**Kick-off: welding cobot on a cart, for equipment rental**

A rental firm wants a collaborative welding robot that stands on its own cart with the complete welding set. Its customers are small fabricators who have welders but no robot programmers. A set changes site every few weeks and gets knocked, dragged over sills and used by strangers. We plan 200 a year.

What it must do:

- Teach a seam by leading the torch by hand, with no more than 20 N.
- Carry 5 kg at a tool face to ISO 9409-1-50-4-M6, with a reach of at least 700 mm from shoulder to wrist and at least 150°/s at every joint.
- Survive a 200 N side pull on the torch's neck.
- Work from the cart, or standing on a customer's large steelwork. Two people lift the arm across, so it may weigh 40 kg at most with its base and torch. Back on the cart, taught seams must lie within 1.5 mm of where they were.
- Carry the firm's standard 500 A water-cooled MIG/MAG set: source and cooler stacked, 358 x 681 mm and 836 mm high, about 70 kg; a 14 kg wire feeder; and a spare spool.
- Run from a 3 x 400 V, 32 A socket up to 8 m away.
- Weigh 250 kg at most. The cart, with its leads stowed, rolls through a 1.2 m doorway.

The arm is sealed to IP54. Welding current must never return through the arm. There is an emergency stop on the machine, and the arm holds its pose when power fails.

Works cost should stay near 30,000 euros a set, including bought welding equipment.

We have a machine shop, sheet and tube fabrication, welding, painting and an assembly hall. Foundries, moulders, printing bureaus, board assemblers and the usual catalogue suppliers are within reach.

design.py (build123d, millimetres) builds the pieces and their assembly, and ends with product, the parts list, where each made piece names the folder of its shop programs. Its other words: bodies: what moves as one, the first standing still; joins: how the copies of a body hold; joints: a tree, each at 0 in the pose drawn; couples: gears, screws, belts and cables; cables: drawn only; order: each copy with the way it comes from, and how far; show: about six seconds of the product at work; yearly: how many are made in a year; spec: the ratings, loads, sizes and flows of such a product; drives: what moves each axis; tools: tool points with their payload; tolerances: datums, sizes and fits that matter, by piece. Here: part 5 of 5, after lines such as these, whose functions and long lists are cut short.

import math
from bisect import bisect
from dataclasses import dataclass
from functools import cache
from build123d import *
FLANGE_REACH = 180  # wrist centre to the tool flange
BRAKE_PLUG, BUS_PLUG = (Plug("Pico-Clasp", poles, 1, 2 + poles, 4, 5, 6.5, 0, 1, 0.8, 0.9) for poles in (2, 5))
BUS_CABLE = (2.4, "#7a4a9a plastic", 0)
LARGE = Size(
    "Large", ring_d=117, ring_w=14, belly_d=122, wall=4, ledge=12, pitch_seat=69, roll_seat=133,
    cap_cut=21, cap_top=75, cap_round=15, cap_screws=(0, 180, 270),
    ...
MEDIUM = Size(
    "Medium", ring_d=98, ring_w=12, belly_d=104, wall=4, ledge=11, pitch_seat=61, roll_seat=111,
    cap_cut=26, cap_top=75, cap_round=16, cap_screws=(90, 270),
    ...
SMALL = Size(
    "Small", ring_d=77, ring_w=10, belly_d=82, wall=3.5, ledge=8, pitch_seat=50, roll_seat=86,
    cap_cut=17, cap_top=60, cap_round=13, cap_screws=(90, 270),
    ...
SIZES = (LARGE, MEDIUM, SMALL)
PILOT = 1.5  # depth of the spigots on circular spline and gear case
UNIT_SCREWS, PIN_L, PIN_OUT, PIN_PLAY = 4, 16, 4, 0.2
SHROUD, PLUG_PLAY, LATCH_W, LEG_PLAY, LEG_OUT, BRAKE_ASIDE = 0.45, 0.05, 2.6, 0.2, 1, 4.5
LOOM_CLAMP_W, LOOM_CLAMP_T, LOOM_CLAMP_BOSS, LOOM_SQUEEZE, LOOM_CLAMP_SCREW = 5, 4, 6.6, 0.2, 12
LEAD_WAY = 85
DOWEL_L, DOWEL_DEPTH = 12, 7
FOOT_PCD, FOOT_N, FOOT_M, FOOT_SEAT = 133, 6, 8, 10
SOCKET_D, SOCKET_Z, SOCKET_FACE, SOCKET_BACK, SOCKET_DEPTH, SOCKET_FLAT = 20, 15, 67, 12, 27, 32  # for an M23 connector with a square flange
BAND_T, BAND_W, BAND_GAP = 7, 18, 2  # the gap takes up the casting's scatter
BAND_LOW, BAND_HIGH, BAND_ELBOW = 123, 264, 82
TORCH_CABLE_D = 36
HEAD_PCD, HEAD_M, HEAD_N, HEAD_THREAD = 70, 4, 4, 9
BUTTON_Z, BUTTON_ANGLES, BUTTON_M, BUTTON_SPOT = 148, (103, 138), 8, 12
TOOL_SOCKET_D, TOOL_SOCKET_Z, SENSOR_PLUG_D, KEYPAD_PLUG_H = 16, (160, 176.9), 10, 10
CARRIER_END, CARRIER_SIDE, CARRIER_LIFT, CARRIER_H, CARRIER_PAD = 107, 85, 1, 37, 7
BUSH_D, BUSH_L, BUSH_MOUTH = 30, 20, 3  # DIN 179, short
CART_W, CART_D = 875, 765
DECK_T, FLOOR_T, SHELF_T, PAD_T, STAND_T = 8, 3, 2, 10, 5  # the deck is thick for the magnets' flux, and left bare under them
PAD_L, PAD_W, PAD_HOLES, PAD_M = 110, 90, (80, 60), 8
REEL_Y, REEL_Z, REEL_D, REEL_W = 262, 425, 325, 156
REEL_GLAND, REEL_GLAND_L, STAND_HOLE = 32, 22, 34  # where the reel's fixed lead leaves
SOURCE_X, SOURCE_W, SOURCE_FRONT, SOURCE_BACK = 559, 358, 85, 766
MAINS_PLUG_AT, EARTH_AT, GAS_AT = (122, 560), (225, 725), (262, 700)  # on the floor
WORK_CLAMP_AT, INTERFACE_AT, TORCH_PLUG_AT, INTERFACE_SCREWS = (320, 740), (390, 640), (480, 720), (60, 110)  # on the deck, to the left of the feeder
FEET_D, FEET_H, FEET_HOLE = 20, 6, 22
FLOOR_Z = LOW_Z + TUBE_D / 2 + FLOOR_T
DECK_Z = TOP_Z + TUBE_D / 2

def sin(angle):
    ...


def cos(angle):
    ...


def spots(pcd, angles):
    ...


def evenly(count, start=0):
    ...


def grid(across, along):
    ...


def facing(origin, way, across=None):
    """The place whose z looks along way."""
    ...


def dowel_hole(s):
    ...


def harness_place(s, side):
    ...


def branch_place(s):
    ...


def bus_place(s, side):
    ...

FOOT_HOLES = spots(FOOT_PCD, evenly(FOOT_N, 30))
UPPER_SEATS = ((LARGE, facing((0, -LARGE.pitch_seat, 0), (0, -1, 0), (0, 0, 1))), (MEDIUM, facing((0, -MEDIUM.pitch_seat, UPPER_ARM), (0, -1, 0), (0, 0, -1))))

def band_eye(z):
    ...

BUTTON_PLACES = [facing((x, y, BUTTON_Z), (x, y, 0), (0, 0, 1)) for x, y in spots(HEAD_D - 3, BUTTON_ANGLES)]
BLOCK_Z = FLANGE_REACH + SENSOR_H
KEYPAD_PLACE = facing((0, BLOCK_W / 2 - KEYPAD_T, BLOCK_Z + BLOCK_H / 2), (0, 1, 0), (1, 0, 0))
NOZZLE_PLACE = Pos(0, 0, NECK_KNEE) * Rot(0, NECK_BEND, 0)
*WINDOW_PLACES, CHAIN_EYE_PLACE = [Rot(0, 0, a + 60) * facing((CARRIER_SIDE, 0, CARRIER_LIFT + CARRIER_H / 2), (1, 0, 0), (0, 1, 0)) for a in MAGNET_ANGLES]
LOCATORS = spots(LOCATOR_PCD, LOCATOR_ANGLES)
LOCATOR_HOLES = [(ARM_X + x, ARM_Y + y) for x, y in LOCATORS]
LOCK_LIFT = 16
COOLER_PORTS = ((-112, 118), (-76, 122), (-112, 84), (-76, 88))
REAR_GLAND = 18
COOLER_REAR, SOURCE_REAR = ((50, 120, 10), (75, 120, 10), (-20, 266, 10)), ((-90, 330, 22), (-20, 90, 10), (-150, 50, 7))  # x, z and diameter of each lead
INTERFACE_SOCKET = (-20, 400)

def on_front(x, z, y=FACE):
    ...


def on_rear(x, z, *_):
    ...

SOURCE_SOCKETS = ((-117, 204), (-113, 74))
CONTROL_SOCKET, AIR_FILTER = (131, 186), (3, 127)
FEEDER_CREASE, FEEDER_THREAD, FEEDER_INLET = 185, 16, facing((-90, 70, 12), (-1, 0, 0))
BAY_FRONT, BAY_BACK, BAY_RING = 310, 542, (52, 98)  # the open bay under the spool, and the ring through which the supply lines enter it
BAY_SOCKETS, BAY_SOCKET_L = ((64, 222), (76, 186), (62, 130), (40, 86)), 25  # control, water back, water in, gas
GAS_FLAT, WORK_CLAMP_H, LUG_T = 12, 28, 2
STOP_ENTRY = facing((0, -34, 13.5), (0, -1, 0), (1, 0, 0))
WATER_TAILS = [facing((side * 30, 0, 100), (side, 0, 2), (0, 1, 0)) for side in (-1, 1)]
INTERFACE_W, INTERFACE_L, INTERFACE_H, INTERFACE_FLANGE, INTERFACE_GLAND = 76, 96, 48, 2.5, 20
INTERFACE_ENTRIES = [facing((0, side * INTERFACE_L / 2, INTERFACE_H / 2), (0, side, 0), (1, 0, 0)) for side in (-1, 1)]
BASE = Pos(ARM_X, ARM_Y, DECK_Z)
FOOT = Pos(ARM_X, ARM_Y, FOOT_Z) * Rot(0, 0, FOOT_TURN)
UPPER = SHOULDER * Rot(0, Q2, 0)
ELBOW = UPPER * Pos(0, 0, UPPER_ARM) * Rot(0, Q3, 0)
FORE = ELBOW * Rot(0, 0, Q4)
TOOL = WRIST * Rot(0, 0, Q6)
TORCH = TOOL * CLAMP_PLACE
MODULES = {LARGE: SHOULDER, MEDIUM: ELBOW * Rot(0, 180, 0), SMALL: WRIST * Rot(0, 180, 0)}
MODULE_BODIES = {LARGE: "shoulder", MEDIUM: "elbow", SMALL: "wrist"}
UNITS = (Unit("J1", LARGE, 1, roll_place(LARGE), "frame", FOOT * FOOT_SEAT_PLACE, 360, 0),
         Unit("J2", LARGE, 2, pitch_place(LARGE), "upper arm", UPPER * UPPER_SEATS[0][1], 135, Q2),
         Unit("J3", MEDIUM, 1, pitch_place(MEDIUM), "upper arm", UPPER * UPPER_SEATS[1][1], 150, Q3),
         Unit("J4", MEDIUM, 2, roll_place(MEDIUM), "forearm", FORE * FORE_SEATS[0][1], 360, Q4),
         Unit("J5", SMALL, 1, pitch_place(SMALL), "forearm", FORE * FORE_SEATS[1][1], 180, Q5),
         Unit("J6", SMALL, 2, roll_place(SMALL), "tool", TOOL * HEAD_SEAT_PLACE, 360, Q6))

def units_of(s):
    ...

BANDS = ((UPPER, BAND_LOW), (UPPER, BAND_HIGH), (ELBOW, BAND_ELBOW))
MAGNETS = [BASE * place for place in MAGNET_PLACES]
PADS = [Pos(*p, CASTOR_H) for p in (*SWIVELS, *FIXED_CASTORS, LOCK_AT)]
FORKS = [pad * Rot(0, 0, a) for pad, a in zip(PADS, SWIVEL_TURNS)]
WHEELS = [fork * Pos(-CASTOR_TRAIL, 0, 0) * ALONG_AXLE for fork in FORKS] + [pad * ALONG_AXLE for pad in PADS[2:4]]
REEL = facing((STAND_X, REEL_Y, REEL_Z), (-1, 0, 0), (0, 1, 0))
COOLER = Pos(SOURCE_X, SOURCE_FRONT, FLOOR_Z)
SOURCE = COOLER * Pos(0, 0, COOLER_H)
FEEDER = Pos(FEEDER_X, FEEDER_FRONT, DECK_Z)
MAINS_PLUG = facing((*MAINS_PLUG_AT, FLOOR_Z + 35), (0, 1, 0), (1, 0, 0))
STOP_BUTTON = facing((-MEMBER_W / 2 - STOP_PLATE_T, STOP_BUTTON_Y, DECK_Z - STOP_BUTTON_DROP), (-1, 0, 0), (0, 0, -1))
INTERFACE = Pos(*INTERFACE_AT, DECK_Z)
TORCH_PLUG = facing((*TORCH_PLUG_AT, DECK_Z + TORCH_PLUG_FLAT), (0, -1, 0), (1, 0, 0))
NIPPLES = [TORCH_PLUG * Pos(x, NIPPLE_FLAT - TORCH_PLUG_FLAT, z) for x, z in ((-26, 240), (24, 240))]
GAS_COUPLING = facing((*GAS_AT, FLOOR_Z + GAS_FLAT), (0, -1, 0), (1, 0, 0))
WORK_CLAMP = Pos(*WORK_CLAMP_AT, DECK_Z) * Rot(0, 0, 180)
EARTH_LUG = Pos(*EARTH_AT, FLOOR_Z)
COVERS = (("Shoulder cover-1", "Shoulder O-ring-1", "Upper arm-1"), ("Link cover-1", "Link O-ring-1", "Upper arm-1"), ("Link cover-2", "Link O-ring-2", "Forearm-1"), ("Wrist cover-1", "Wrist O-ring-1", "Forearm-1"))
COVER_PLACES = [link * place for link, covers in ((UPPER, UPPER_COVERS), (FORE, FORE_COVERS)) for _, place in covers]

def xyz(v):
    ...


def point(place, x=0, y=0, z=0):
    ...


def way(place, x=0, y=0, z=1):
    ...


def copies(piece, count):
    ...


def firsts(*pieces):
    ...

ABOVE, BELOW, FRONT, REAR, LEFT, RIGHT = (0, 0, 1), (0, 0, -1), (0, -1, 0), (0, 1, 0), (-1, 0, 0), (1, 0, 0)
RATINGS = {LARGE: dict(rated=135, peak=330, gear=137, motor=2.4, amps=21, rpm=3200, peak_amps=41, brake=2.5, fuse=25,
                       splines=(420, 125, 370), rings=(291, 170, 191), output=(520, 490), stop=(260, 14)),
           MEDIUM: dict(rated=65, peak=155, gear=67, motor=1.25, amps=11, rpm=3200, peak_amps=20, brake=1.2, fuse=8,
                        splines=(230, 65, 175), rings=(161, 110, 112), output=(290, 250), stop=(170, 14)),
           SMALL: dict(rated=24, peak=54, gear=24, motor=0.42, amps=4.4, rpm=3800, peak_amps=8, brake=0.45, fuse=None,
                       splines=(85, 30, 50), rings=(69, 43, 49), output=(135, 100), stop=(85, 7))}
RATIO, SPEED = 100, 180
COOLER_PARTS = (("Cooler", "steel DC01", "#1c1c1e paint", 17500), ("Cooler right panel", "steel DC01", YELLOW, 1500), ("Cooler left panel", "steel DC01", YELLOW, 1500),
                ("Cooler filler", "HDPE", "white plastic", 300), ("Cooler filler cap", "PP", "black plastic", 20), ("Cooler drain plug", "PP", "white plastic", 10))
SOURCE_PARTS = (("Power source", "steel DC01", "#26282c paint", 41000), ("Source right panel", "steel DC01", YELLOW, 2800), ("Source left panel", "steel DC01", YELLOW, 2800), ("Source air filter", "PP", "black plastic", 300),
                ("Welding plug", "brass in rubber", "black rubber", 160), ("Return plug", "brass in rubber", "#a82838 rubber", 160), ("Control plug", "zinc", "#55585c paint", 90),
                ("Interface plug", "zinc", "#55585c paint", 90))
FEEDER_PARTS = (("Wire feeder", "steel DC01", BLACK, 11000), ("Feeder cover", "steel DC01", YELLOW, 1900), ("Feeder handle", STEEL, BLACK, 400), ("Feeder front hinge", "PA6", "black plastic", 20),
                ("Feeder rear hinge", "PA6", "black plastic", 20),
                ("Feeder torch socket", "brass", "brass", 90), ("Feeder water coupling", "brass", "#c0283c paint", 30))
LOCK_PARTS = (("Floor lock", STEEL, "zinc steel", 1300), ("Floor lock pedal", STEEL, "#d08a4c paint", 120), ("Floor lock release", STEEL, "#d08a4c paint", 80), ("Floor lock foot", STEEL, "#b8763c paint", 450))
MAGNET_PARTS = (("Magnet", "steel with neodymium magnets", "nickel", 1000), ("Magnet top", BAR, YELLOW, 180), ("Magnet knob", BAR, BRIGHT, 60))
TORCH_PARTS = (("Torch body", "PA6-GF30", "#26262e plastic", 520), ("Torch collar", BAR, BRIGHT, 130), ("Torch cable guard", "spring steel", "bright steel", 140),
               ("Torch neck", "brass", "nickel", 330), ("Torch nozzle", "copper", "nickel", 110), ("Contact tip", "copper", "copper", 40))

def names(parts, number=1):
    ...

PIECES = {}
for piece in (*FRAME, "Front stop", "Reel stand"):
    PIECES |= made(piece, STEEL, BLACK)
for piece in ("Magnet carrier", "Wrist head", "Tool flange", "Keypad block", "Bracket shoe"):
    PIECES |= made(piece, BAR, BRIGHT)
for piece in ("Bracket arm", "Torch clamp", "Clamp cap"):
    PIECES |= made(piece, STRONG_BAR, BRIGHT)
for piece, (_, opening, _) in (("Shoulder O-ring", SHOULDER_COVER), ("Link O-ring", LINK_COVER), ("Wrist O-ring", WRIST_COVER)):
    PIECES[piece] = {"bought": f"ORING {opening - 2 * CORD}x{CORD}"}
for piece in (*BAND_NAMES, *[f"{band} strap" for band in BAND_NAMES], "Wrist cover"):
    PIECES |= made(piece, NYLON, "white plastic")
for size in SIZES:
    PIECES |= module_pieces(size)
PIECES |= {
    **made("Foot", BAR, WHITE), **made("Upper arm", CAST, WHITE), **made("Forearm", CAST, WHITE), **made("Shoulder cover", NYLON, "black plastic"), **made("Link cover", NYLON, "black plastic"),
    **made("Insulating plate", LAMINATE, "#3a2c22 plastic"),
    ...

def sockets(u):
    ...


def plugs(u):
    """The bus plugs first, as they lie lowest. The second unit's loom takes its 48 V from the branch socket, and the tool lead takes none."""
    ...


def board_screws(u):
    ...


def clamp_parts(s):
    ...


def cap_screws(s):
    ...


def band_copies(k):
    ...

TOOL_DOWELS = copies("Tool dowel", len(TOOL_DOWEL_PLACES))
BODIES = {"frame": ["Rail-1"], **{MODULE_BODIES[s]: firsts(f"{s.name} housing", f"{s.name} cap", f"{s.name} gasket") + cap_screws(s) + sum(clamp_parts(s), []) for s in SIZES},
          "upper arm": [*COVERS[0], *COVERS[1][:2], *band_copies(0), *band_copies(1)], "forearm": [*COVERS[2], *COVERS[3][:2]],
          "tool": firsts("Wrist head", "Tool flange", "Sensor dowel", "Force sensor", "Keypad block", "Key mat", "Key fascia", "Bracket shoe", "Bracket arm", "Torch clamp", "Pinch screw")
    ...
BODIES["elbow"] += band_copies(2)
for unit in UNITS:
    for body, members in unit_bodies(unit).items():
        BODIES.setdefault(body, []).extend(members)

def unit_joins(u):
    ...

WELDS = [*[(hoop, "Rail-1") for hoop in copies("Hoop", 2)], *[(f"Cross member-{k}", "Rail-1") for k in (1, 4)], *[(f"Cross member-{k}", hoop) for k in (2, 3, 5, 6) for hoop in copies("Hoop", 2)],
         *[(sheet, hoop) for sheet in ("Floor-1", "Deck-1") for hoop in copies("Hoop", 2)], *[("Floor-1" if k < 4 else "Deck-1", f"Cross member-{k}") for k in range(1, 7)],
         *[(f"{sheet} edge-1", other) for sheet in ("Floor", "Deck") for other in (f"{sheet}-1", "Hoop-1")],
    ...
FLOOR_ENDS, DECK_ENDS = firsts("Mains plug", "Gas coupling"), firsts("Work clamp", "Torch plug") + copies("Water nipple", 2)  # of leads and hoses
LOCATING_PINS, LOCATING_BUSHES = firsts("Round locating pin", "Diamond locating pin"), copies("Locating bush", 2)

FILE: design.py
JOINS = [*[[*pair, "weld"] for pair in WELDS], *[join for unit in UNITS for join in unit_joins(unit)], *[[magnet, "Deck-1", "magnet"] for magnet in copies("Magnet", 3)],
         ["Spool-1", "Shelf-1", "rests"], *[[end, "Floor-1", "rests"] for end in FLOOR_ENDS], *[[end, "Deck-1", "rests"] for end in DECK_ENDS],
         *[[plug, "Rail-1", "press"] for plug in copies("Tube plug", 2)],
         *[[pin, "Deck-1", "press"] for pin in LOCATING_PINS], *[[bush, "Magnet carrier-1", "press"] for bush in LOCATING_BUSHES],  # all four are wetted with retaining compound
         *[[pedal, "Floor lock-1", "weld"] for pedal in firsts("Floor lock pedal", "Floor lock release")],  # each pad is welded to its lever
         *[[cord, other, "press"] for lid, cord, link in COVERS for other in (lid, link)],
         *[[pin, seat, "press"] for piece, seat in (("Foot dowel", "Magnet carrier-1"), ("Lap dowel", "Bracket arm-1")) for pin in copies(piece, 2)],
         *[[half, link, "clamp"] for k, link in enumerate(("Upper arm-1", "Upper arm-1", "Medium housing-1")) for half in band_copies(k)[:2]],
         *[[pin, seat, "press"] for pin, seat in zip(TOOL_DOWELS, firsts("Wrist head", *["Keypad block"] * 3, *["Bracket arm"] * 2))], ["Torch key pin-1", "Torch clamp-1", "press"],
         *[[part, "Tool flange-1", "press"] for part in firsts("Sensor dowel", "Tool socket")], ["Key mat-1", "Keypad block-1", "glue"],
         *[[half, "Torch body-1", "clamp"] for half in firsts("Torch clamp", "Clamp cap")]]


# ---------------------------------------------------------------- joints and drives
def hinge(name, on, moves, place, axis=None, **more):
    return {"name": name, "type": "hinge", "on": on, "moves": moves, "at": point(place), "axis": axis or way(place), **more}


def joint_axis(u):
    """Pitch axes point along their module's y, roll axes toward the tool."""
    return way(u.case, z=1 if u.joint in ("J4", "J6") else -1)


# The ranges are the arm's own. On the cart, the controller's work space also keeps arm and torch off the deck, the rail and the feeder, and the torch's mount off the forearm.
JOINTS = [*[hinge(u.joint, *((u.link, u.module) if u.number == 1 else (u.module, u.link)), u.case, joint_axis(u), range=[-u.travel - u.pose, u.travel - u.pose]) for u in UNITS],
          *[hinge(f"{u.joint} rotor", u.module, f"{u.joint} rotor", u.case, joint_axis(u)) for u in UNITS],
          *[hinge(f"swivel {k + 1}", "frame", f"fork {k + 1}", fork) for k, fork in enumerate(FORKS)],
          *[hinge(f"wheel {k + 1}", f"fork {k + 1}" if k < 2 else "frame", f"wheel {k + 1}", place) for k, place in enumerate(WHEELS)],
          hinge("reel", "frame", "reel", REEL, holds_by=["Reel drum-1", "Reel hub-1"]),
          {"name": "floor lock", "type": "slide", "on": "frame", "moves": "lock foot", "at": point(PADS[4]), "axis": [0, 0, 1], "range": [0, LOCK_LIFT], "holds_by": ["Floor lock foot-1", "Floor lock-1"]}]
COUPLES = [{"follows": f"{u.joint} rotor", "drive": u.joint, "ratio": RATIO if u.number == 1 else -RATIO, "between": [u.one("wave generator"), u.one("flexspline")], "unit": True} for u in UNITS]
# The 5 kg payload includes sensor, keypad, bracket and torch. Rated is the gear's figure for its full life at 2000 rpm; the motors hold at least a fifth more all day.
# On the deck, the locating pins can take J1's peak and its brake. Set on the work, the base has only the magnets' friction, and a hard push or a brake that drops at speed can turn it.
# In both places the controller keeps J1 to its rated torque, in a stop too, and J2 to 200 N m. While the torch is dragged, the drives give way to the hand from a few newtons on.
DRIVES = [{"joint": u.joint, "by": [u.one("stator"), u.one("rotor")], "rated": RATINGS[u.size]["rated"], "peak": RATINGS[u.size]["peak"], "speed": SPEED, "brake": True} for u in UNITS]

# ---------------------------------------------------------------- cables
# Supply: the arm's controller stands in a cabinet of its own. It is left out with its pendant, which has a stop button and a three-position enabling switch, and with its two cables:
#   one ends in the foot's plug and earths the arm through its shell, the other at the welding interface's socket.
#   48 V, 50 A for the drives (all six at rated torque and full speed take 43 A), through the cabinet's 50 A fuse, an electronic breaker and two safety contactors. Red and black wires go from board
#     to board: 6 mm2 on XT60 as far as J2's board, 2.5 mm2 on XT30 behind its 25 A fuse (J3 to J6 take 17 A), and 0.75 mm2 on Nano-Fit behind the 8 A fuse on J4's (J5 and J6 take 4.5 A).
#     The 48 V ends at J6's board. The violet cable has four cores: the bus pair, the enable line and the next rail.
#   24 V, 1 A, which no stop cuts: it keeps logic and encoders alive and feeds force sensor, keypad and teach buttons, and reaches no brake and no gate driver.
#     The tool lead is a violet cable alone, with this rail, the bus pair, and 0 V from the bus socket's fifth contact in place of the enable line.
#     The bus is closed with 120 ohm at both its ends: in the cabinet, and in the keypad.
#   24 V, 0.6 A for the brake, and from it 12 V, 0.1 A for the gates, are made on each board from the 48 V, by a converter that runs only while the enable line holds up its shutdown pin.
#     3.3 V, 0.5 A (logic, encoder) is made from either 24 V, through diodes.
#   3 x 400 V for the power source, from the plug through the reel: 36 A at 500 A, which at its 60 % duty is 28 A on the wall's slow 32 A fuse. The source feeds the cooler,
#     gives the wire feeder 42 V through the control lead, and earths the cart at a bolt of its own.
# Stop: the two NC contacts of the cart's button and of the pendant's lie in series on the interface's safety relay. It opens the source's enable at once, which ends arc, gas and wire;
#   the controller halts the arm, and half a second later the contactors and the enable line drop, and every brake closes. The same interface starts the arc and sets current and wire speed.
#   A brake is open only while three things hold, each of which closes it alone: the contactors, the enable line (neither passes a processor), and the board's own switch.
#   Each board reads its coil's voltage back, so that a shorted switch or diode is found at the next stop. To free the arm, the cabinet's hold-to-run button lets the drives carry it.
# Each joint has its own board: a three-phase bridge for the motor (17 A at the rated torque and 41 A at the peak for J1 and J2, 8 and 20 for J3 and J4, 3.6 and 8 for J5 and J6)
#   and a switch for the brake, which holds it open at half its voltage, each through a socket of its own; the encoder's reader is soldered to it. A large bridge loses 2 W at the rated torque.
#   The encoder stores the output's turn at every quarter; without any power the brakes keep a joint well within that, so J1, J4 and J6 always know which turn they are on.
# Each loom is finished on the bench and runs from board to board, through both cable tubes and, in a braided sleeve, the link between. It is drawn in from the larger joint while caps and covers are off,
#   power plug first: XT60 (16.5 across its corners) passes J1's tube of 18, XT30 (10.8) J3's of 13, Nano-Fit (7) J5's of 8.3, and the bus plug (6.4) follows beside the two wires.
# A clamp under each cap grips every loom ahead of its plugs. J1, J4 and J6 wind their looms over a loop under the cap, the tube, and a loop in the foot, the whole forearm, or a loop in the wrist head.
# Welding current: upper plug, welding lead, feeder, Euro socket, torch cable, contact tip; back through the work clamp and 3 m of loose return lead, 95 mm2, to the red plug.
# Gas comes from the shop's line or cylinder through the coupling to the feeder's valve; water goes from the cooler's rear to the feeder and back. The cooler's front ports are bridged.
# The set stands unplugged: mains plug, gas coupling, work clamp and the torch's Euro plug with its water tails lie on the cart. The torch cable's loop has the length to reach the feeder's front.
BUS_BEND, BRAKE_WIRE, WIRE_FAN = 7.5, 0.9, 4
FOOT_LOOP_R, FOOT_LOOP_Z = 16.5, 6


def station(body, place, origin, along, across=(0, 1, 0)):
    return body, place * facing(origin, along, across)


def backwards(stations):
    return [(body, place * Rot(180, 0, 0)) for body, place in stations[::-1]]


def loom(wires, stations, starts=None, ends=None):
    """Wires side by side; starts and ends: for each wire, the stations that it passes alone, from its plug on and on to its plug."""
    alone = lambda stations: [[body, point(place), way(place)] for body, place in stations]
    return [{"d": d, "finish": finish, "through": alone(start) + alone([(body, place * Pos(x, 0)) for body, place in stations]) + alone(end)}
            for (d, finish, x), start, end in zip(wires, starts or [[]] * len(wires), ends or [[]] * len(wires))]


def in_module(u, side, *rows):
    """rows: a point of u's module and the way on; side: the way along its x in which the red wire lies."""
    return [station(u.module, MODULES[u.size], origin, along, (side, 0, 0)) for origin, along in rows]


def lane(u):
    """Where u's loom lies in the clamp, and the side of its red wire."""
    return (u.size.lane, -1) if u.number == 1 else (0, -u.sides[1])


def sidestep(start, end, along):
    """The three rows of an S-bend between two parallel runs."""
    chord = (Vector(end) - Vector(start)).normalized()
    return (start, along), ((Vector(start) + end) / 2, chord * 2 * chord.dot(Vector(along)) - along), (end, along)


def to_plugs(u, wires, x, side, tube):
    """For each wire, from the clamp's edge into its plug on u's board; tube: 1 for the loom of u's cable tube, 0 for the short loom."""
    s, tails = u.size, []
    power, plug = (branch_place(s), s.branch) if tube and u.number == 2 else (harness_place(s, u.sides[tube]), s.harness)
    edge = s.clamp_z + LOOM_CLAMP_W / 2
    into = lambda socket, across, z: (u.module, u.case * socket * Pos(across, 0, z) * Rot(180, 0, 0))
    for wire in wires:
        if wire is BUS_CABLE:  # it drops behind the power plugs
            turn = (x, s.clamp_y - BUS_BEND * (1 + sin(45)), edge + BUS_BEND * cos(45)) if u.pitching else (x, s.row, s.harness.mated + 10 - s.board_back - s.roll_seat)
            tails.append([*in_module(u, side, (turn, (0, -1, -1))), into(bus_place(s, u.sides[tube]), 0, BUS_PLUG.mated)])
        else:
            across, bend = wire[2], s.row - edge
            turn = in_module(u, side, ((x + side * across, s.clamp_y - bend, s.row), FRONT)) * u.pitching
            tails.append([*turn, into(power, across, plug.mated + WIRE_FAN), into(power, math.copysign(plug.pitch / 2, across), plug.mated)])
    return tails


def to_clamp(u):
    """From the rear of u's cable tube through the clamp. A roll unit's loom first makes a loop under the cap."""
    s, (x, side), (r, climb, run) = u.size, lane(u), u.size.loop
    y, low, high = s.clamp_y, s.clamp_z - LOOM_CLAMP_W / 2, s.clamp_z + LOOM_CLAMP_W / 2
    if u.pitching:
        return in_module(u, side, *sidestep((0, -s.board_back - s.pitch_seat, 0), (x, y - low, 0), REAR), ((x, y, low), ABOVE), ((x, y, high), ABOVE))
    out, start, crest = s.lane - x, -s.tube_rear - s.roll_seat - 2, high + 4
    return in_module(u, side, ((0, 0, start), ABOVE), ((0, climb, min(start + 2 * r + 2, run - r)), ABOVE), *[((0, climb, run - r), ABOVE)] * (start + 3 * r + 4 < run),
                     *sidestep((0, climb + r, run), (out, y - 8, run), REAR), ((out, y + r, run), REAR), *sidestep((out, y + 2 * r, run + r), (x, y + 2 * r, crest), ABOVE),
                     ((x, y + r, crest + r), FRONT), ((x, y, crest), BELOW), ((x, y, low), BELOW))


def through_unit(u, link_run):
    """From a run in the link, which ends on the unit's axis, through its cable tube, where the wires turn evenly, and on through the clamp."""
    s, onward = u.size, to_clamp(u)
    first, last = ((u.output.inverse() * place) for _, place in (link_run[-1], onward[0]))
    start, end = (math.degrees(math.atan2(y, x)) for x, y, _ in (way(place, 1, 0, 0) for place in (first, last)))
    turn = (end - start + 180) % 360 - 180
    tube = [station(u.link, u.output * Rot(0, 0, start + turn * k / 4), (0, 0, first.position.Z + (last.position.Z - first.position.Z) * k / 4), BELOW, RIGHT) for k in (1, 2, 3)]
    return link_run + tube + onward, to_plugs(u, u.wires, *lane(u), 1)


def off_hub(u):
    """Out of a unit's hub, and over its link's web between two screws."""
    s = u.size
    return [station(u.link, u.output, (0, 0, s.out), ABOVE), station(u.link, u.output, (s.loom_level, 0, s.out + s.loom_level), RIGHT)]


def link_loom(first, second, run):
    """run: through the link, from the axis of the first unit to that of the second."""
    (back, starts), (on, ends) = through_unit(first, backwards(run[:1])), through_unit(second, run)
    return loom(first.wires, backwards(back[1:]) + on, [backwards(start) for start in starts], ends)


def short_loom(s):
    """From the roll unit's board up through the clamp to the pitch unit's."""
    (roll, pitch), wires = sorted(units_of(s), key=lambda u: u.pitching), s.looms[0]
    clamp = in_module(roll, 1, *[((-s.lane, s.clamp_y, s.clamp_z + end * LOOM_CLAMP_W / 2), ABOVE) for end in (-1, 1)])
    return loom(wires, clamp, [backwards(tail) for tail in to_plugs(roll, wires, -s.lane, 1, 0)], to_plugs(pitch, wires, -s.lane, 1, 0))


def end_loom(u, run):
    stations, ends = through_unit(u, run)
    return loom(u.wires, stations, ends=ends)


def along_link(body, place, rows):
    """rows: across, along, and the slope of the way there."""
    return [station(body, place, (0, y, z), (0, slope, 1), (-1, 0, 0)) for y, z, slope in rows]


def turned_over(stations):
    return [(body, place * Rot(0, 0, 180)) for body, place in stations]


def unit_leads(u):
    """The phases and the brake's leads pass the board's edge side by side, and turn over into their plugs."""
    s, place = u.size, u.case * Rot(0, 0, LEAD_WAY)
    down = lambda x, y, z: station(u.module, place, (x, y, z), BELOW)

    def over(plug, y, d):
        top, bend = s.board_back - plug.mated, max(3 * d + 0.1, (s.board_d / 2 + d - s.motor_r) / 2)
        return [*[down(s.motor_r + 2 * bend, y, z) for z in (s.board, top)], station(u.module, place, (s.motor_r + bend, y, top - bend), LEFT), station(u.module, place, (s.motor_r, y, top), ABOVE)]

    wire, aside = s.lead_hole / 2 - 0.5, -s.motor_plug.wide / 2 - BRAKE_ASIDE
    phases = [loom([(wire, finish, 0)], [down(s.lead_r + x, y, s.stack_rear - s.coil), down(s.lead_r + x, y, s.case_end), *over(s.motor_plug, k * s.motor_plug.pitch, wire)])[0]
              for finish, k, (x, y) in zip(("brown plastic", "black plastic", "grey plastic"), (0, 1, -1), spots(1.2 * wire, evenly(3)))]
    return phases + [loom([(BRAKE_WIRE, finish, 0)], [down(s.brake_d / 2 - 5, aside + y, s.brake_end), *over(BRAKE_PLUG, aside + y, BRAKE_WIRE)])[0]
                     for finish, y in (("red plastic", BRAKE_PLUG.pitch / 2), ("blue plastic", -BRAKE_PLUG.pitch / 2))]


def draped(d, finish, *stops):
    """A cable that hangs through (body, point) or (body, point, direction); a direction left off follows the neighbours."""
    spots_ = [Vector(stop[1]) for stop in stops]
    through = []
    for k, stop in enumerate(stops):
        ways = [(spots_[j + 1] - spots_[j]).normalized() for j in (k - 1, k) if 0 <= j < len(stops) - 1]
        through.append([stop[0], xyz(spots_[k]), xyz(Vector(stop[2]).normalized() if len(stop) > 2 else (ways[0] + ways[-1]).normalized())])
    return {"d": d, "finish": finish, "through": through}


def on_cart(*points):
    return [("frame", p) for p in points]


def through_eye(body, link, z):
    x, y, z = band_eye(z)
    return [(body, point(link, x, y, z + end), way(link, z=-1)) for end in (BAND_W / 2, -BAND_W / 2)]


def plug_lead(socket):
    return "frame", point(SOURCE * on_front(*socket), 0, -32, 38), (0, 0, -1)


def cooler_port(k, out):
    return "frame", point(COOLER * on_front(*COOLER_PORTS[k]), z=30), (0, -out, 0)


def leaving(place, z, out=1):
    """A lead's end on the axis of a socket or gland: out of it (1) or into it (-1)."""
    return "frame", point(place, z=z), way(place, z=out)


def into_bay(k, entry, *bends):
    """Through the ring at the feeder's rear to a socket in its bay."""
    x, z = BAY_SOCKETS[k]
    return [*[("frame", point(FEEDER, BAY_RING[0] + entry[0], BAY_BACK + y, BAY_RING[1] + entry[1]), FRONT) for y in (24, -8)],
            *[("frame", point(FEEDER, x, y, level), (0, *heading)) for y, level, heading in bends], ("frame", point(FEEDER, x, BAY_FRONT + BAY_SOCKET_L, z), FRONT)]


def on_tool(origin, along, across=(1, 0, 0)):
    return station("tool", TOOL, origin, along, across)


J1, J2, J3, J4, J5, J6 = UNITS
BEHIND = CART_D + 65
FOOT_LOOP = (((2, 0), LEFT, REAR), ((1, 1), REAR, RIGHT), ((0, 2), LEFT, REAR), ((-1, 2), LEFT, REAR), ((-2, 1), FRONT, LEFT), ((-1, 0), RIGHT, FRONT))  # in radii; the way on, and across
CABLES = [
    *end_loom(J1, [station("frame", FOOT, (SOCKET_FACE - SOCKET_BACK, 0, SOCKET_Z), LEFT), *[station("frame", FOOT, (i * FOOT_LOOP_R, j * FOOT_LOOP_R, FOOT_LOOP_Z), *ways) for (i, j), *ways in FOOT_LOOP],
                   station("frame", FOOT, (0, 0, FOOT_LOOP_Z + FOOT_LOOP_R), ABOVE, FRONT)]),
    *link_loom(J2, J3, off_hub(J2) + along_link("upper arm", UPPER, [(-143, 62, 0), (-104, 170, 0), (-124, 250, 0), (-108, 295, 0), (-120, 335, 0)]) + turned_over(backwards(off_hub(J3)))),
    *link_loom(J4, J5, along_link("forearm", FORE, [(0, 163, 0), (-22, 194, -1), (-58, 250, -0.45), (-86, 335, -0.3), (-98, 383, -0.1), (-100, 400, 0)]) + turned_over(backwards(off_hub(J5)))),
    # the tool lead's loop also lets the flange hang aside while it is plugged in
    *end_loom(J6, backwards(off_hub(J6) + [on_tool((22, -12, 140), FRONT), on_tool((11, -23, 143), LEFT, FRONT), on_tool((0, -12, 147), REAR, LEFT), on_tool((0, 0, TOOL_SOCKET_Z[0]), ABOVE, LEFT)])),
    *[wire for s in SIZES for wire in short_loom(s)],
    *[lead for unit in UNITS for lead in unit_leads(unit)],
    *[draped(1.1, "grey plastic", ("tool", point(TOOL * place, 0, -side, -18), way(TOOL * place, z=-1)), ("tool", point(TOOL * Rot(0, 0, angle), 7, side, TOOL_SOCKET_Z[0]), way(TOOL)))
      for place, angle in zip(BUTTON_PLACES, BUTTON_ANGLES) for side in (-0.7, 0.7)],
    *loom([(3, "grey plastic", 0)], [on_tool((0, 0, BLOCK_Z + 2 + KEYPAD_PLUG_H), ABOVE), on_tool((0, -12.5, 255.3), ABOVE), on_tool((0, -3.2, 264.6), REAR), on_tool((0, 6.1, 255.3), BELOW),
                                     *[station("tool", TOOL * KEYPAD_PLACE, (0, 0, z), ABOVE, RIGHT) for z in (-9.6, 0)]]),
    # the sleeved torch cable, long enough for the arm to be lifted off
    draped(TORCH_CABLE_D, "#1c1c1c rubber", *[("tool", point(TORCH, z=z), way(TORCH, z=-1)) for z in (-149, -284)], ("tool", point(TOOL, -268, 0, 52)), ("tool", point(TOOL, -175, 0, -2)),
           *[("forearm", point(FORE, -66, y, z)) for y, z in ((-100, 396), (-32, 288))], *through_eye("elbow", ELBOW, BAND_ELBOW), ("elbow", point(ELBOW, -82, -22, -22)),
           *through_eye("upper arm", UPPER, BAND_HIGH), *through_eye("upper arm", UPPER, BAND_LOW),
           *on_cart((30, 335, 1385), (-56, 382, 1290), (-60, 392, 1180), (-60, 481, 1005), (-60, 578, 794), (-60, 600, 610), (-45, 480, 470), (-15, 300, 440), (-40, 140, 466), (-75, 7, 676), (-80, -38, 866),
                    (-88, -35, 1120), (-100, 60, 1270), (-120, 339, 1372), (-95, 540, 1300), (-62, 735, 1197), (-40, 860, 1110), (130, 915, 1075)), ("frame", (TORCH_PLUG_AT[0] - 130, 920, 1130), RIGHT),
           leaving(TORCH_PLUG, -70), leaving(TORCH_PLUG, 0)),
    *[draped(8, finish, leaving(TORCH_PLUG * tail, 0), leaving(nipple, 0)) for finish, tail, nipple in zip(("#3878d0 rubber", "#e0506a rubber"), WATER_TAILS, NIPPLES)],
    draped(18, "#1c1c1c rubber", plug_lead(SOURCE_SOCKETS[0]), *on_cart((400, 25, 621), (330, -22, 668), (320, -36, 779), (350, -42, 920), (412, -46, 1090), (436, 35, 1143), (452, 130, 1127), (474, 225, 1127)),
           leaving(FEEDER * FEEDER_INLET, 12, -1)),
    draped(18, "#1c1c1c rubber", plug_lead(SOURCE_SOCKETS[1]), *on_cart((484, 46, 495), (545, 22, 442), (500, 14, 385), (417, 25, 325), (362, 55, 265)),
           *[("frame", (335, y, FLOOR_Z + 10), REAR) for y in (190, 700)], *[("frame", (WORK_CLAMP_AT[0], BEHIND + 25, z), ABOVE) for z in (350, 1040)],
           ("frame", point(WORK_CLAMP, z=WORK_CLAMP_H / 2), FRONT)),
    draped(12, "#2a2a2a rubber", ("frame", point(SOURCE * on_front(*CONTROL_SOCKET), z=70), (0, -1, 0)), *on_cart((670, -20, 628), (593, -15, 517), (518, -8, 411), (450, 0, 315), (390, 40, 245)),
           *[("frame", (360, y, FLOOR_Z + 7), (0, 1, 0)) for y in (160, 680)], *on_cart((410, 885, 380), (595, 860, 1060)),
           *into_bay(0, (12, 14), (480, 165, (0, 1)), (480, 200, (0, 1)), (440, 240, (-1, 0)))),
    draped(8, "#e0506a rubber", cooler_port(1, 1), *on_cart((530, 28, 350), (575, 30, 315), (543, 30, 257), (495, 28, 272)), cooler_port(3, -1)),
    draped(8, "#3878d0 rubber", cooler_port(0, 1), *on_cart((490, 14, 348), (552, 10, 330), (524, 10, 292), (470, 16, 290)), cooler_port(2, -1)),
    # behind the welding set: gas hose, water hoses, earth lead, both ends of the mains lead, the cooler's supply and the interface's lead
    draped(12, "#1c1c1c rubber", ("frame", point(GAS_COUPLING), REAR), *on_cart((275, BEHIND + 70, 330), (540, BEHIND + 70, 1000)), *into_bay(3, (-12, 4))),
    *[draped(10, "#1c1c1c rubber", leaving(COOLER * on_rear(*port), REAR_GLAND), *on_cart(*[(SOURCE_X + port[0] + x, BEHIND - 5, z) for x, z in ((-10, 420), (5, 1060))]), *into_bay(*bay))
      for port, bay in zip(COOLER_REAR, ((2, (2, -16)), (1, (16, -2), (440, 135, (-3, 4)), (375, 186, (-1, 0)))))],
    draped(7, "#8cb43c plastic", leaving(SOURCE * on_rear(*SOURCE_REAR[2]), REAR_GLAND), ("frame", (310, BEHIND - 10, 400)), ("frame", point(EARTH_LUG, 0, 32, 4.5), FRONT)),
    draped(22, "#48484a rubber", ("frame", (MAINS_PLUG_AT[0], REEL_Y + REEL_D / 2, REEL_Z), BELOW), leaving(MAINS_PLUG, 0)),
    draped(22, "#48484a rubber", leaving(REEL, -REEL_GLAND_L, -1), ("frame", (325, REEL_Y + 95, REEL_Z - 10), REAR), ("frame", (345, 700, 470), (0.1, 1, 0.5)), ("frame", (410, 875, 720), (0.2, 0, 1)),
           leaving(SOURCE * on_rear(*SOURCE_REAR[0]), REAR_GLAND, -1)),
    draped(10, "#1c1c1c rubber", leaving(SOURCE * on_rear(*SOURCE_REAR[1]), REAR_GLAND), ("frame", point(SOURCE * on_rear(*SOURCE_REAR[1]), 0, 60, REAR_GLAND + 50), BELOW),
           leaving(COOLER * on_rear(*COOLER_REAR[2]), REAR_GLAND, -1)),
    draped(10, "#2a2a2a rubber", leaving(INTERFACE * INTERFACE_ENTRIES[1], INTERFACE_GLAND), ("frame", (INTERFACE_AT[0] + 25, BEHIND, 1090), (0.5, 1, -1.5)), ("frame", (510, BEHIND + 60, 965), (0.6, 0, -1)),
           leaving(SOURCE * on_rear(*INTERFACE_SOCKET), 70, -1)),
    # the stop button's lead lies on the deck, with its spare length in a loop beside the feeder; none of it is tied to the arm
    draped(8, "#1c1c1c rubber", leaving(INTERFACE * INTERFACE_ENTRIES[0], INTERFACE_GLAND), ("frame", (410, 460, DECK_Z + 5), (0.4, -1, 0)),
           *on_cart((455, 365, 1170), (428, 326, 1300), (420, 282, 1392), (418, 256, 1316), (416, 272, 1200)), ("frame", (375, 360, DECK_Z + 4), (-0.6, 1, 0)),
           *[("frame", (x, 415, DECK_Z + 4), LEFT) for x in (270, 50)], ("frame", (-20, 365, DECK_Z + 4), (-0.5, -1, -0.1)), leaving(STOP_BUTTON * STOP_ENTRY, 25, -1), leaving(STOP_BUTTON * STOP_ENTRY, -14, -1))]

# ---------------------------------------------------------------- order of assembly
def step(put, direction=None, travel=60):
    return {"put": [put] if isinstance(put, str) else put, **({"from": list(direction), "travel": travel} if direction else {})}


def steered(put, *moves):
    """moves: from its place outward."""
    return {**step(put), "path": [list(move) for move in moves]}


def group(name, *steps):
    return {"group": name, "steps": list(steps)}


def unit_steps(u):
    """A drive unit is built and run in on the bench."""
    s, j, out, back = u.size, u.joint, way(u.case), way(u.case, z=-1)
    bearing = lambda which: [u.one(f"{which} bearing {side} ring") for side in ("inner", "outer")]
    output_screw, motor_screw = u.copies("ring screw", 2)
    return [
        group(f"{j} shaft", step(u.one("motor shaft")), step(u.one("rotor"), back), step(bearing("rear"), back), step(bearing("front"), out), step(u.one("tube seal"), back, 20), step(bearing("tube"), back, 20)),
        group(f"{j} gear", step([u.one("output bearing hub"), u.one("output bearing race")]), step(u.one("dowel"), out, 20), step(u.one("flexspline"), back), step(u.copies("cup screw", s.boss_n), back),
              step(u.one("cable tube"), back, 70), step(u.one("gear case"), back, 130), step(u.one("circular spline"), back, 110)),
        group(f"{j} board", step(u.one("drive board")), step(u.one("encoder reader"), out, 10), step(sockets(u), back, 10)),
        group(f"{j} unit", step(u.one("motor case")), step(u.one("unit pin"), out, 20), step([u.one("stator"), u.one("windings")], out), step(u.one("wave washer"), out, 70), step(f"@{j} shaft", out, 90),
              step(u.one("bearing shield"), out, 40), step(u.one("shaft seal"), out, 30), step(u.one("wave generator"), out, 30), step(u.one("circlip"), out, 15), step(u.one("seam ring"), out, 40),
              step([u.one("brake"), u.one("brake disc")], back, 30), step(u.copies("brake screw", 3), back, 40), step(f"@{j} gear", out, 110), step(u.copies("unit screw", UNIT_SCREWS), out, 70),
              step(u.one("seam seal"), out, 55), step(u.one("output encoder ring"), back, 15), step(output_screw, way(u.output, 1, 0, 0), 40), step(u.one("motor encoder ring"), back, 15),
              step(motor_screw, way(u.case, 1, 0, 0), 40), *[step(u.copies("grommet", 2)[0], back, 15)] * (not u.pitching), step(u.copies("standoff", 3), back, 20), step(f"@{j} board", back, 20),
              step(board_screws(u) + clamp_parts(s)[0] * u.pitching, back, 35))]


def module_steps(s):
    fitted = [fit for u in units_of(s) for fit in (step(f"@{u.joint} unit", way(u.case), 120), step(u.copies("gear screw", s.gear_n), way(u.case), 80))]
    return [*[s_ for u in units_of(s) for s_ in unit_steps(u)], group(MODULE_BODIES[s], step(f"{s.name} housing-1"), *fitted)]


def link_screws(u):
    return step(u.copies("link screw", u.size.link_n - 1), way(u.case), 90 if u.joint == "J4" else 50)


def grommet_steps(*units):
    """Once a loom is drawn in, the slit grommets go round it. A roll unit has its rear one from the bench, which the plugs pass."""
    return [fit for u in units for fit in [step(u.copies("grommet", 2)[1], way(u.case), 90 if u.joint == "J4" else 50)] + [step(u.copies("grommet", 2)[0], way(u.case, z=-1), 80)] * u.pitching]


def closing_steps(s):
    """A module's looms are plugged in and clamped, and its cap goes on."""
    (_, halves, screws), open_side, up = clamp_parts(s), way(MODULES[s], y=1, z=0), Vector(way(MODULES[s]))
    # a roll unit's plugs are reached over its sockets; the bus plugs step aside for the parts on the pitch unit's board
    ahead = Vector(open_side)
    power, bus = [xyz(up * 22), xyz(ahead * 70)], [xyz(up * 3), xyz(ahead * 2.5), xyz(up * 19), xyz(ahead * 70)]
    plugged = [step(plug, open_side, 80) if u.pitching else steered(plug, *(bus if k < 2 else power)) for u in units_of(s) for k, plug in enumerate(plugs(u))]
    return [*plugged, *[step(part, open_side, 40) for part in (*halves, screws)], step(f"{s.name} gasket-1", open_side, 80), step(f"{s.name} cap-1", open_side, 80), step(cap_screws(s), open_side, 80)]


def band_steps(k):
    (band, strap, *screws), link = band_copies(k), BANDS[k][0]
    return [step(band, way(link, -1, 0, 0), 70), step(strap, way(link, 1, 0, 0), 70), step(screws, way(link, 1, 0, 0), 80)]


TOOL_OUT, TOOL_BACK, TOOL_SIDE, TOOL_BEHIND = way(TOOL), way(TOOL, z=-1), way(TOOL, y=1, z=0), way(TOOL, y=-1, z=0)
ORDER = [
    *[group(f"member {k}", step(f"Cross member-{k}"), step(f"Member plate-{2 * k - 1}", FRONT, 10), step(f"Member plate-{2 * k}", REAR, 10)) for k in range(1, 7)],
    group("front frame", step("Hoop-1"), step("Front post-1", LEFT, 320), step("Shelf bar-1", LEFT, 30), step("Floor-1", REAR, 40)),
    group("inner frame", step("Shelf bar-2"), step("Inner post-1", LEFT, 30), step("Inner post-2", RIGHT, 30)),
    step("Rail-1"), step("@front frame", RIGHT, 60), step("Hoop-2", RIGHT, 900), *[step(f"@member {k}", BELOW, 60) for k in (1, 2, 3)], steered("Shelf-1", (0, 30, 0), (-330, 0, 0)),
    *[steered(put, (0, 40, 0), (-340, 0, 0)) for put in ("Shelf rail-2", "Shelf rail-1", "@inner frame")], step("@member 4", LEFT, 40), *[step(f"@member {k}", ABOVE, 70) for k in (5, 6)],
    steered("Deck-1", (40, 0, 0), (0, 0, 40)), step(firsts("Deck edge", "Floor edge"), FRONT),
    step("Stop plate-1", LEFT, 20), step(copies("Castor pad", 5), BELOW, 30), step(copies("Tube plug", 2), BELOW, 14), step(LOCATING_PINS, ABOVE, 30),
    *[step([f"{part}-{k}" for part in parts], BELOW, 30) for parts in (("Swivel plate", "Swivel fork", "Swivel wheel"), ("Fixed bracket", "Fixed wheel")) for k in (1, 2)],
    step(names(LOCK_PARTS), BELOW, 30),

    *[steered(f"Castor bolt-{k + 1}", (0, 0, -12.3), (2 * x, 2 * y, 0)) for k, (x, y) in enumerate(grid(*PAD_HOLES) * len(PADS))],
    group("reel", step("Reel stand-1"), step(firsts("Reel hub", "Reel drum", "Reel cable"), LEFT, 30), step(copies("Reel bolt", 4), RIGHT, 20)), step("@reel", RIGHT, 30),
    step(copies("Floor bolt", 2), ABOVE, 30), step(copies("Floor nut", 2), BELOW, 70),
    step("Earth lug-1", ABOVE, 20), step("Earth bolt-1", ABOVE, 30), step("Floor nut-5", BELOW, 70),
    step("Front stop-1", ABOVE, 20), step(copies("Floor bolt", 4)[2:], ABOVE, 30), step(copies("Floor nut", 4)[2:], BELOW, 70),
    step(names(FEEDER_PARTS), ABOVE, 30), step(copies("Feeder bolt", 4), BELOW, 70),
    steered(names(COOLER_PARTS), (0, 0, 12), (0, -720, 0)), step(copies("Cooler bolt", 4), BELOW, 70), steered(names(SOURCE_PARTS), (0, 0, FEET_H + 1), (0, -800, 0)),
    step(copies("Source screw", 2), LEFT, 20), step(copies("Source screw", 4)[2:], RIGHT, 20),
    step(FLOOR_ENDS, ABOVE, 30), step(firsts("Spool", "Spool wire"), ABOVE, 20), step("Welding interface-1", ABOVE, 30), step(copies("Interface screw", 4), ABOVE, 60), step(DECK_ENDS, ABOVE, 30),
    step("Stop button base-1", LEFT, 30), step(copies("Stop button screw", 4), LEFT, 45), step("Stop button gland-1", REAR, 20), step(firsts("Stop button lid", "Stop button head"), LEFT, 30),
    *[s_ for s in SIZES for s_ in module_steps(s)],
    *[group(f"cover {k}", step(lid), step(cord, way(COVER_PLACES[k], z=-1), 10)) for k, (lid, cord, _) in enumerate(COVERS)],
    group("flange", step("Tool flange-1"), step("Tool socket-1", TOOL_OUT, 20)),
    group("magnetic base", step("Magnet carrier-1"), step(LOCATING_BUSHES, BELOW, 30), step("Chain eye-1", way(BASE * CHAIN_EYE_PLACE), 30), step(copies("Foot dowel", 2), ABOVE, 20), step("Insulating plate-1", ABOVE, 20),
          *[fit for k, place in enumerate(MAGNETS) for fit in (step(names(MAGNET_PARTS, k + 1), way(place, 1, 0, 0), 20), step(copies("Magnet screw", 2 * k + 2)[-2:], way(place, 1, 0, 0), 75))]),
    group("arm", step("@shoulder"), step("Foot-1", BELOW, 70), link_screws(J1), step("Supply socket-1", way(FOOT, 1, 0, 0), 25), step(copies("Supply socket screw", 4), way(FOOT, 1, 0, 0), 35), *grommet_steps(J1),
          step("@magnetic base", BELOW, 30), step(copies("Insulating sleeve", FOOT_N), BELOW, 55),
          *[steered(f"Foot screw-{k + 1}", (0, 0, 75), xyz(Vector(way(FOOT, x, y, 0)) * 150)) for k, (x, y) in enumerate(FOOT_HOLES)], step(copies("Foot washer", FOOT_N), BELOW, 40), step(copies("Foot nut", FOOT_N), BELOW, 40),
          step("Upper arm-1", way(J2.case), 70), link_screws(J2), step("@elbow", way(J3.case, z=-1)), link_screws(J3), *grommet_steps(J2, J3),
          *closing_steps(LARGE), *[step(f"@cover {k}", way(COVER_PLACES[k]), 15) for k in (0, 1)],
          step("Forearm-1", way(J4.case)), link_screws(J4), step("@wrist", way(J5.case, z=-1)), link_screws(J5), *grommet_steps(J4, J5),
          *closing_steps(MEDIUM), *[step(f"@cover {k}", way(COVER_PLACES[k]), 15) for k in (2, 3)],
          step("Wrist head-1", TOOL_OUT), link_screws(J6), *grommet_steps(J6), *closing_steps(SMALL), *[step(f"Teach button-{k + 1}", way(TOOL * place), 25) for k, place in enumerate(BUTTON_PLACES)],
          step(TOOL_DOWELS[0], TOOL_OUT, 15), step("@flange", TOOL_OUT, 15), step(copies("Flange screw", HEAD_N), TOOL_OUT, 25), step("Sensor dowel-1", TOOL_OUT, 20)),
    step("@arm", ABOVE, 30),
    step(firsts("Supply plug", "Supply plug nut"), way(FOOT, 1, 0, 0), 25), step("Force sensor-1", TOOL_OUT, 20), step(copies("Sensor screw", 4), TOOL_OUT, 45),
    group("root", step("Bracket arm-1"), step(TOOL_DOWELS[4:], TOOL_BACK, 15), step(copies("Lap dowel", 2), TOOL_SIDE, 20)),
    group("bracket", step("Bracket shoe-1"), step("@root", TOOL_OUT, 15), step(copies("Bracket screw", 2), TOOL_BACK, 30)),
    group("keypad", step("Keypad block-1"), step(TOOL_DOWELS[1], TOOL_BACK, 15), step(TOOL_DOWELS[2:4], TOOL_OUT, 15), step(firsts("Key mat", "Key fascia"), TOOL_SIDE, 10)),
    step("Keypad plug-1", TOOL_OUT, 10), step("@keypad", TOOL_OUT, 20), step("@bracket", TOOL_OUT, 20), step(copies("Block screw", 4), TOOL_OUT, 110),
    group("clamp", step("Torch clamp-1"), step("Torch key pin-1", TOOL_BEHIND, 30)), step("@clamp", TOOL_SIDE, 30), step(copies("Lap screw", 2), TOOL_SIDE, 25),
    step(names(TORCH_PARTS), TOOL_BEHIND, 40), step("Clamp cap-1", TOOL_BEHIND, 30), step("Pinch screw-1", TOOL_SIDE, 45), step("Clamp cap screw-1", TOOL_BEHIND, 45),
    *[s_ for k in range(3) for s_ in band_steps(k)]]

SEAM = ((-40, 45, -19, 33, -19, -50), (-27, 32, 0, 28, -28, -37), (-11, 27, 8, 19, -33, -19), (5, 28, 6, 9, -32, 2), (20, 36, -5, 2, -26, 19))
CLEAR_OF_WORK = ((-55, 10, -30, 40, -20, -70), (45, -5, -25, -10, -30, 60))


def pose(angles, seconds, **more):
    return {"move": {u.joint: angle for u, angle in zip(UNITS, angles)}, "seconds": seconds, **more}


SHOW = [{"move": {"floor lock": LOCK_LIFT}, "seconds": 0.2}, {"move": {"floor lock": 0}, "seconds": 0.2}, pose(CLEAR_OF_WORK[0], 0.9), pose(SEAM[0], 0.7),
        *[pose(angles, 0.7, steady=True) for angles in SEAM[1:]], pose(CLEAR_OF_WORK[1], 0.8), pose([0] * 6, 0.8)]


def locator_tolerances(holes, face, middle, position):
    """The diamond pin's place is held from the round pin's, so that any arm goes onto any cart."""
    x, y = holes[0]
    return {"datums": [xyz((x, y + BUSH_D, face)), xyz((x, y, middle))], "features": [{"at": xyz((*hole, middle)), "size": "H7", "position": position} for hole in holes]}


TOLERANCES = {"Deck": locator_tolerances(LOCATOR_HOLES, DECK_T, DECK_T / 2, 0.06), "Magnet carrier": locator_tolerances(LOCATORS, CARRIER_LIFT, CARRIER_LIFT + BUSH_L / 2, 0.03),
              # the shoulder's dowel hole is reamed in the set-up that bores its pilot
              "Upper arm": {"features": [{"at": point(UPPER_SEATS[0][1], *spot), "position": 0.02}
                                         for spot in ((*dowel_hole(LARGE)[0], LARGE.out + DOWEL_L / 4), (LARGE.out_d / 2, 0, LARGE.out - PILOT / 2))]}}

product = {
    "name": "Cart-mounted drag-teach welding cobot", "yearly": 200, "pieces": PIECES, "bodies": BODIES, "joins": JOINS, "joints": JOINTS, "couples": COUPLES, "drives": DRIVES,
    "tools": [{"on": "Tool flange-1", "at": point(TOOL, z=FLANGE_REACH), "payload_kg": 5}], "cables": CABLES, "order": ORDER, "show": SHOW, "tolerances": TOLERANCES,
    "spec": {"grams": 220000, "mates": [["Tool flange-1", "PCD 50"]],
             "loads": [{"on": "Torch neck-1", "newtons": 200, "way": TOOL_SIDE, "at": point(TORCH * NOZZLE_PLACE, z=40)}]}}  # a hand drags the torch
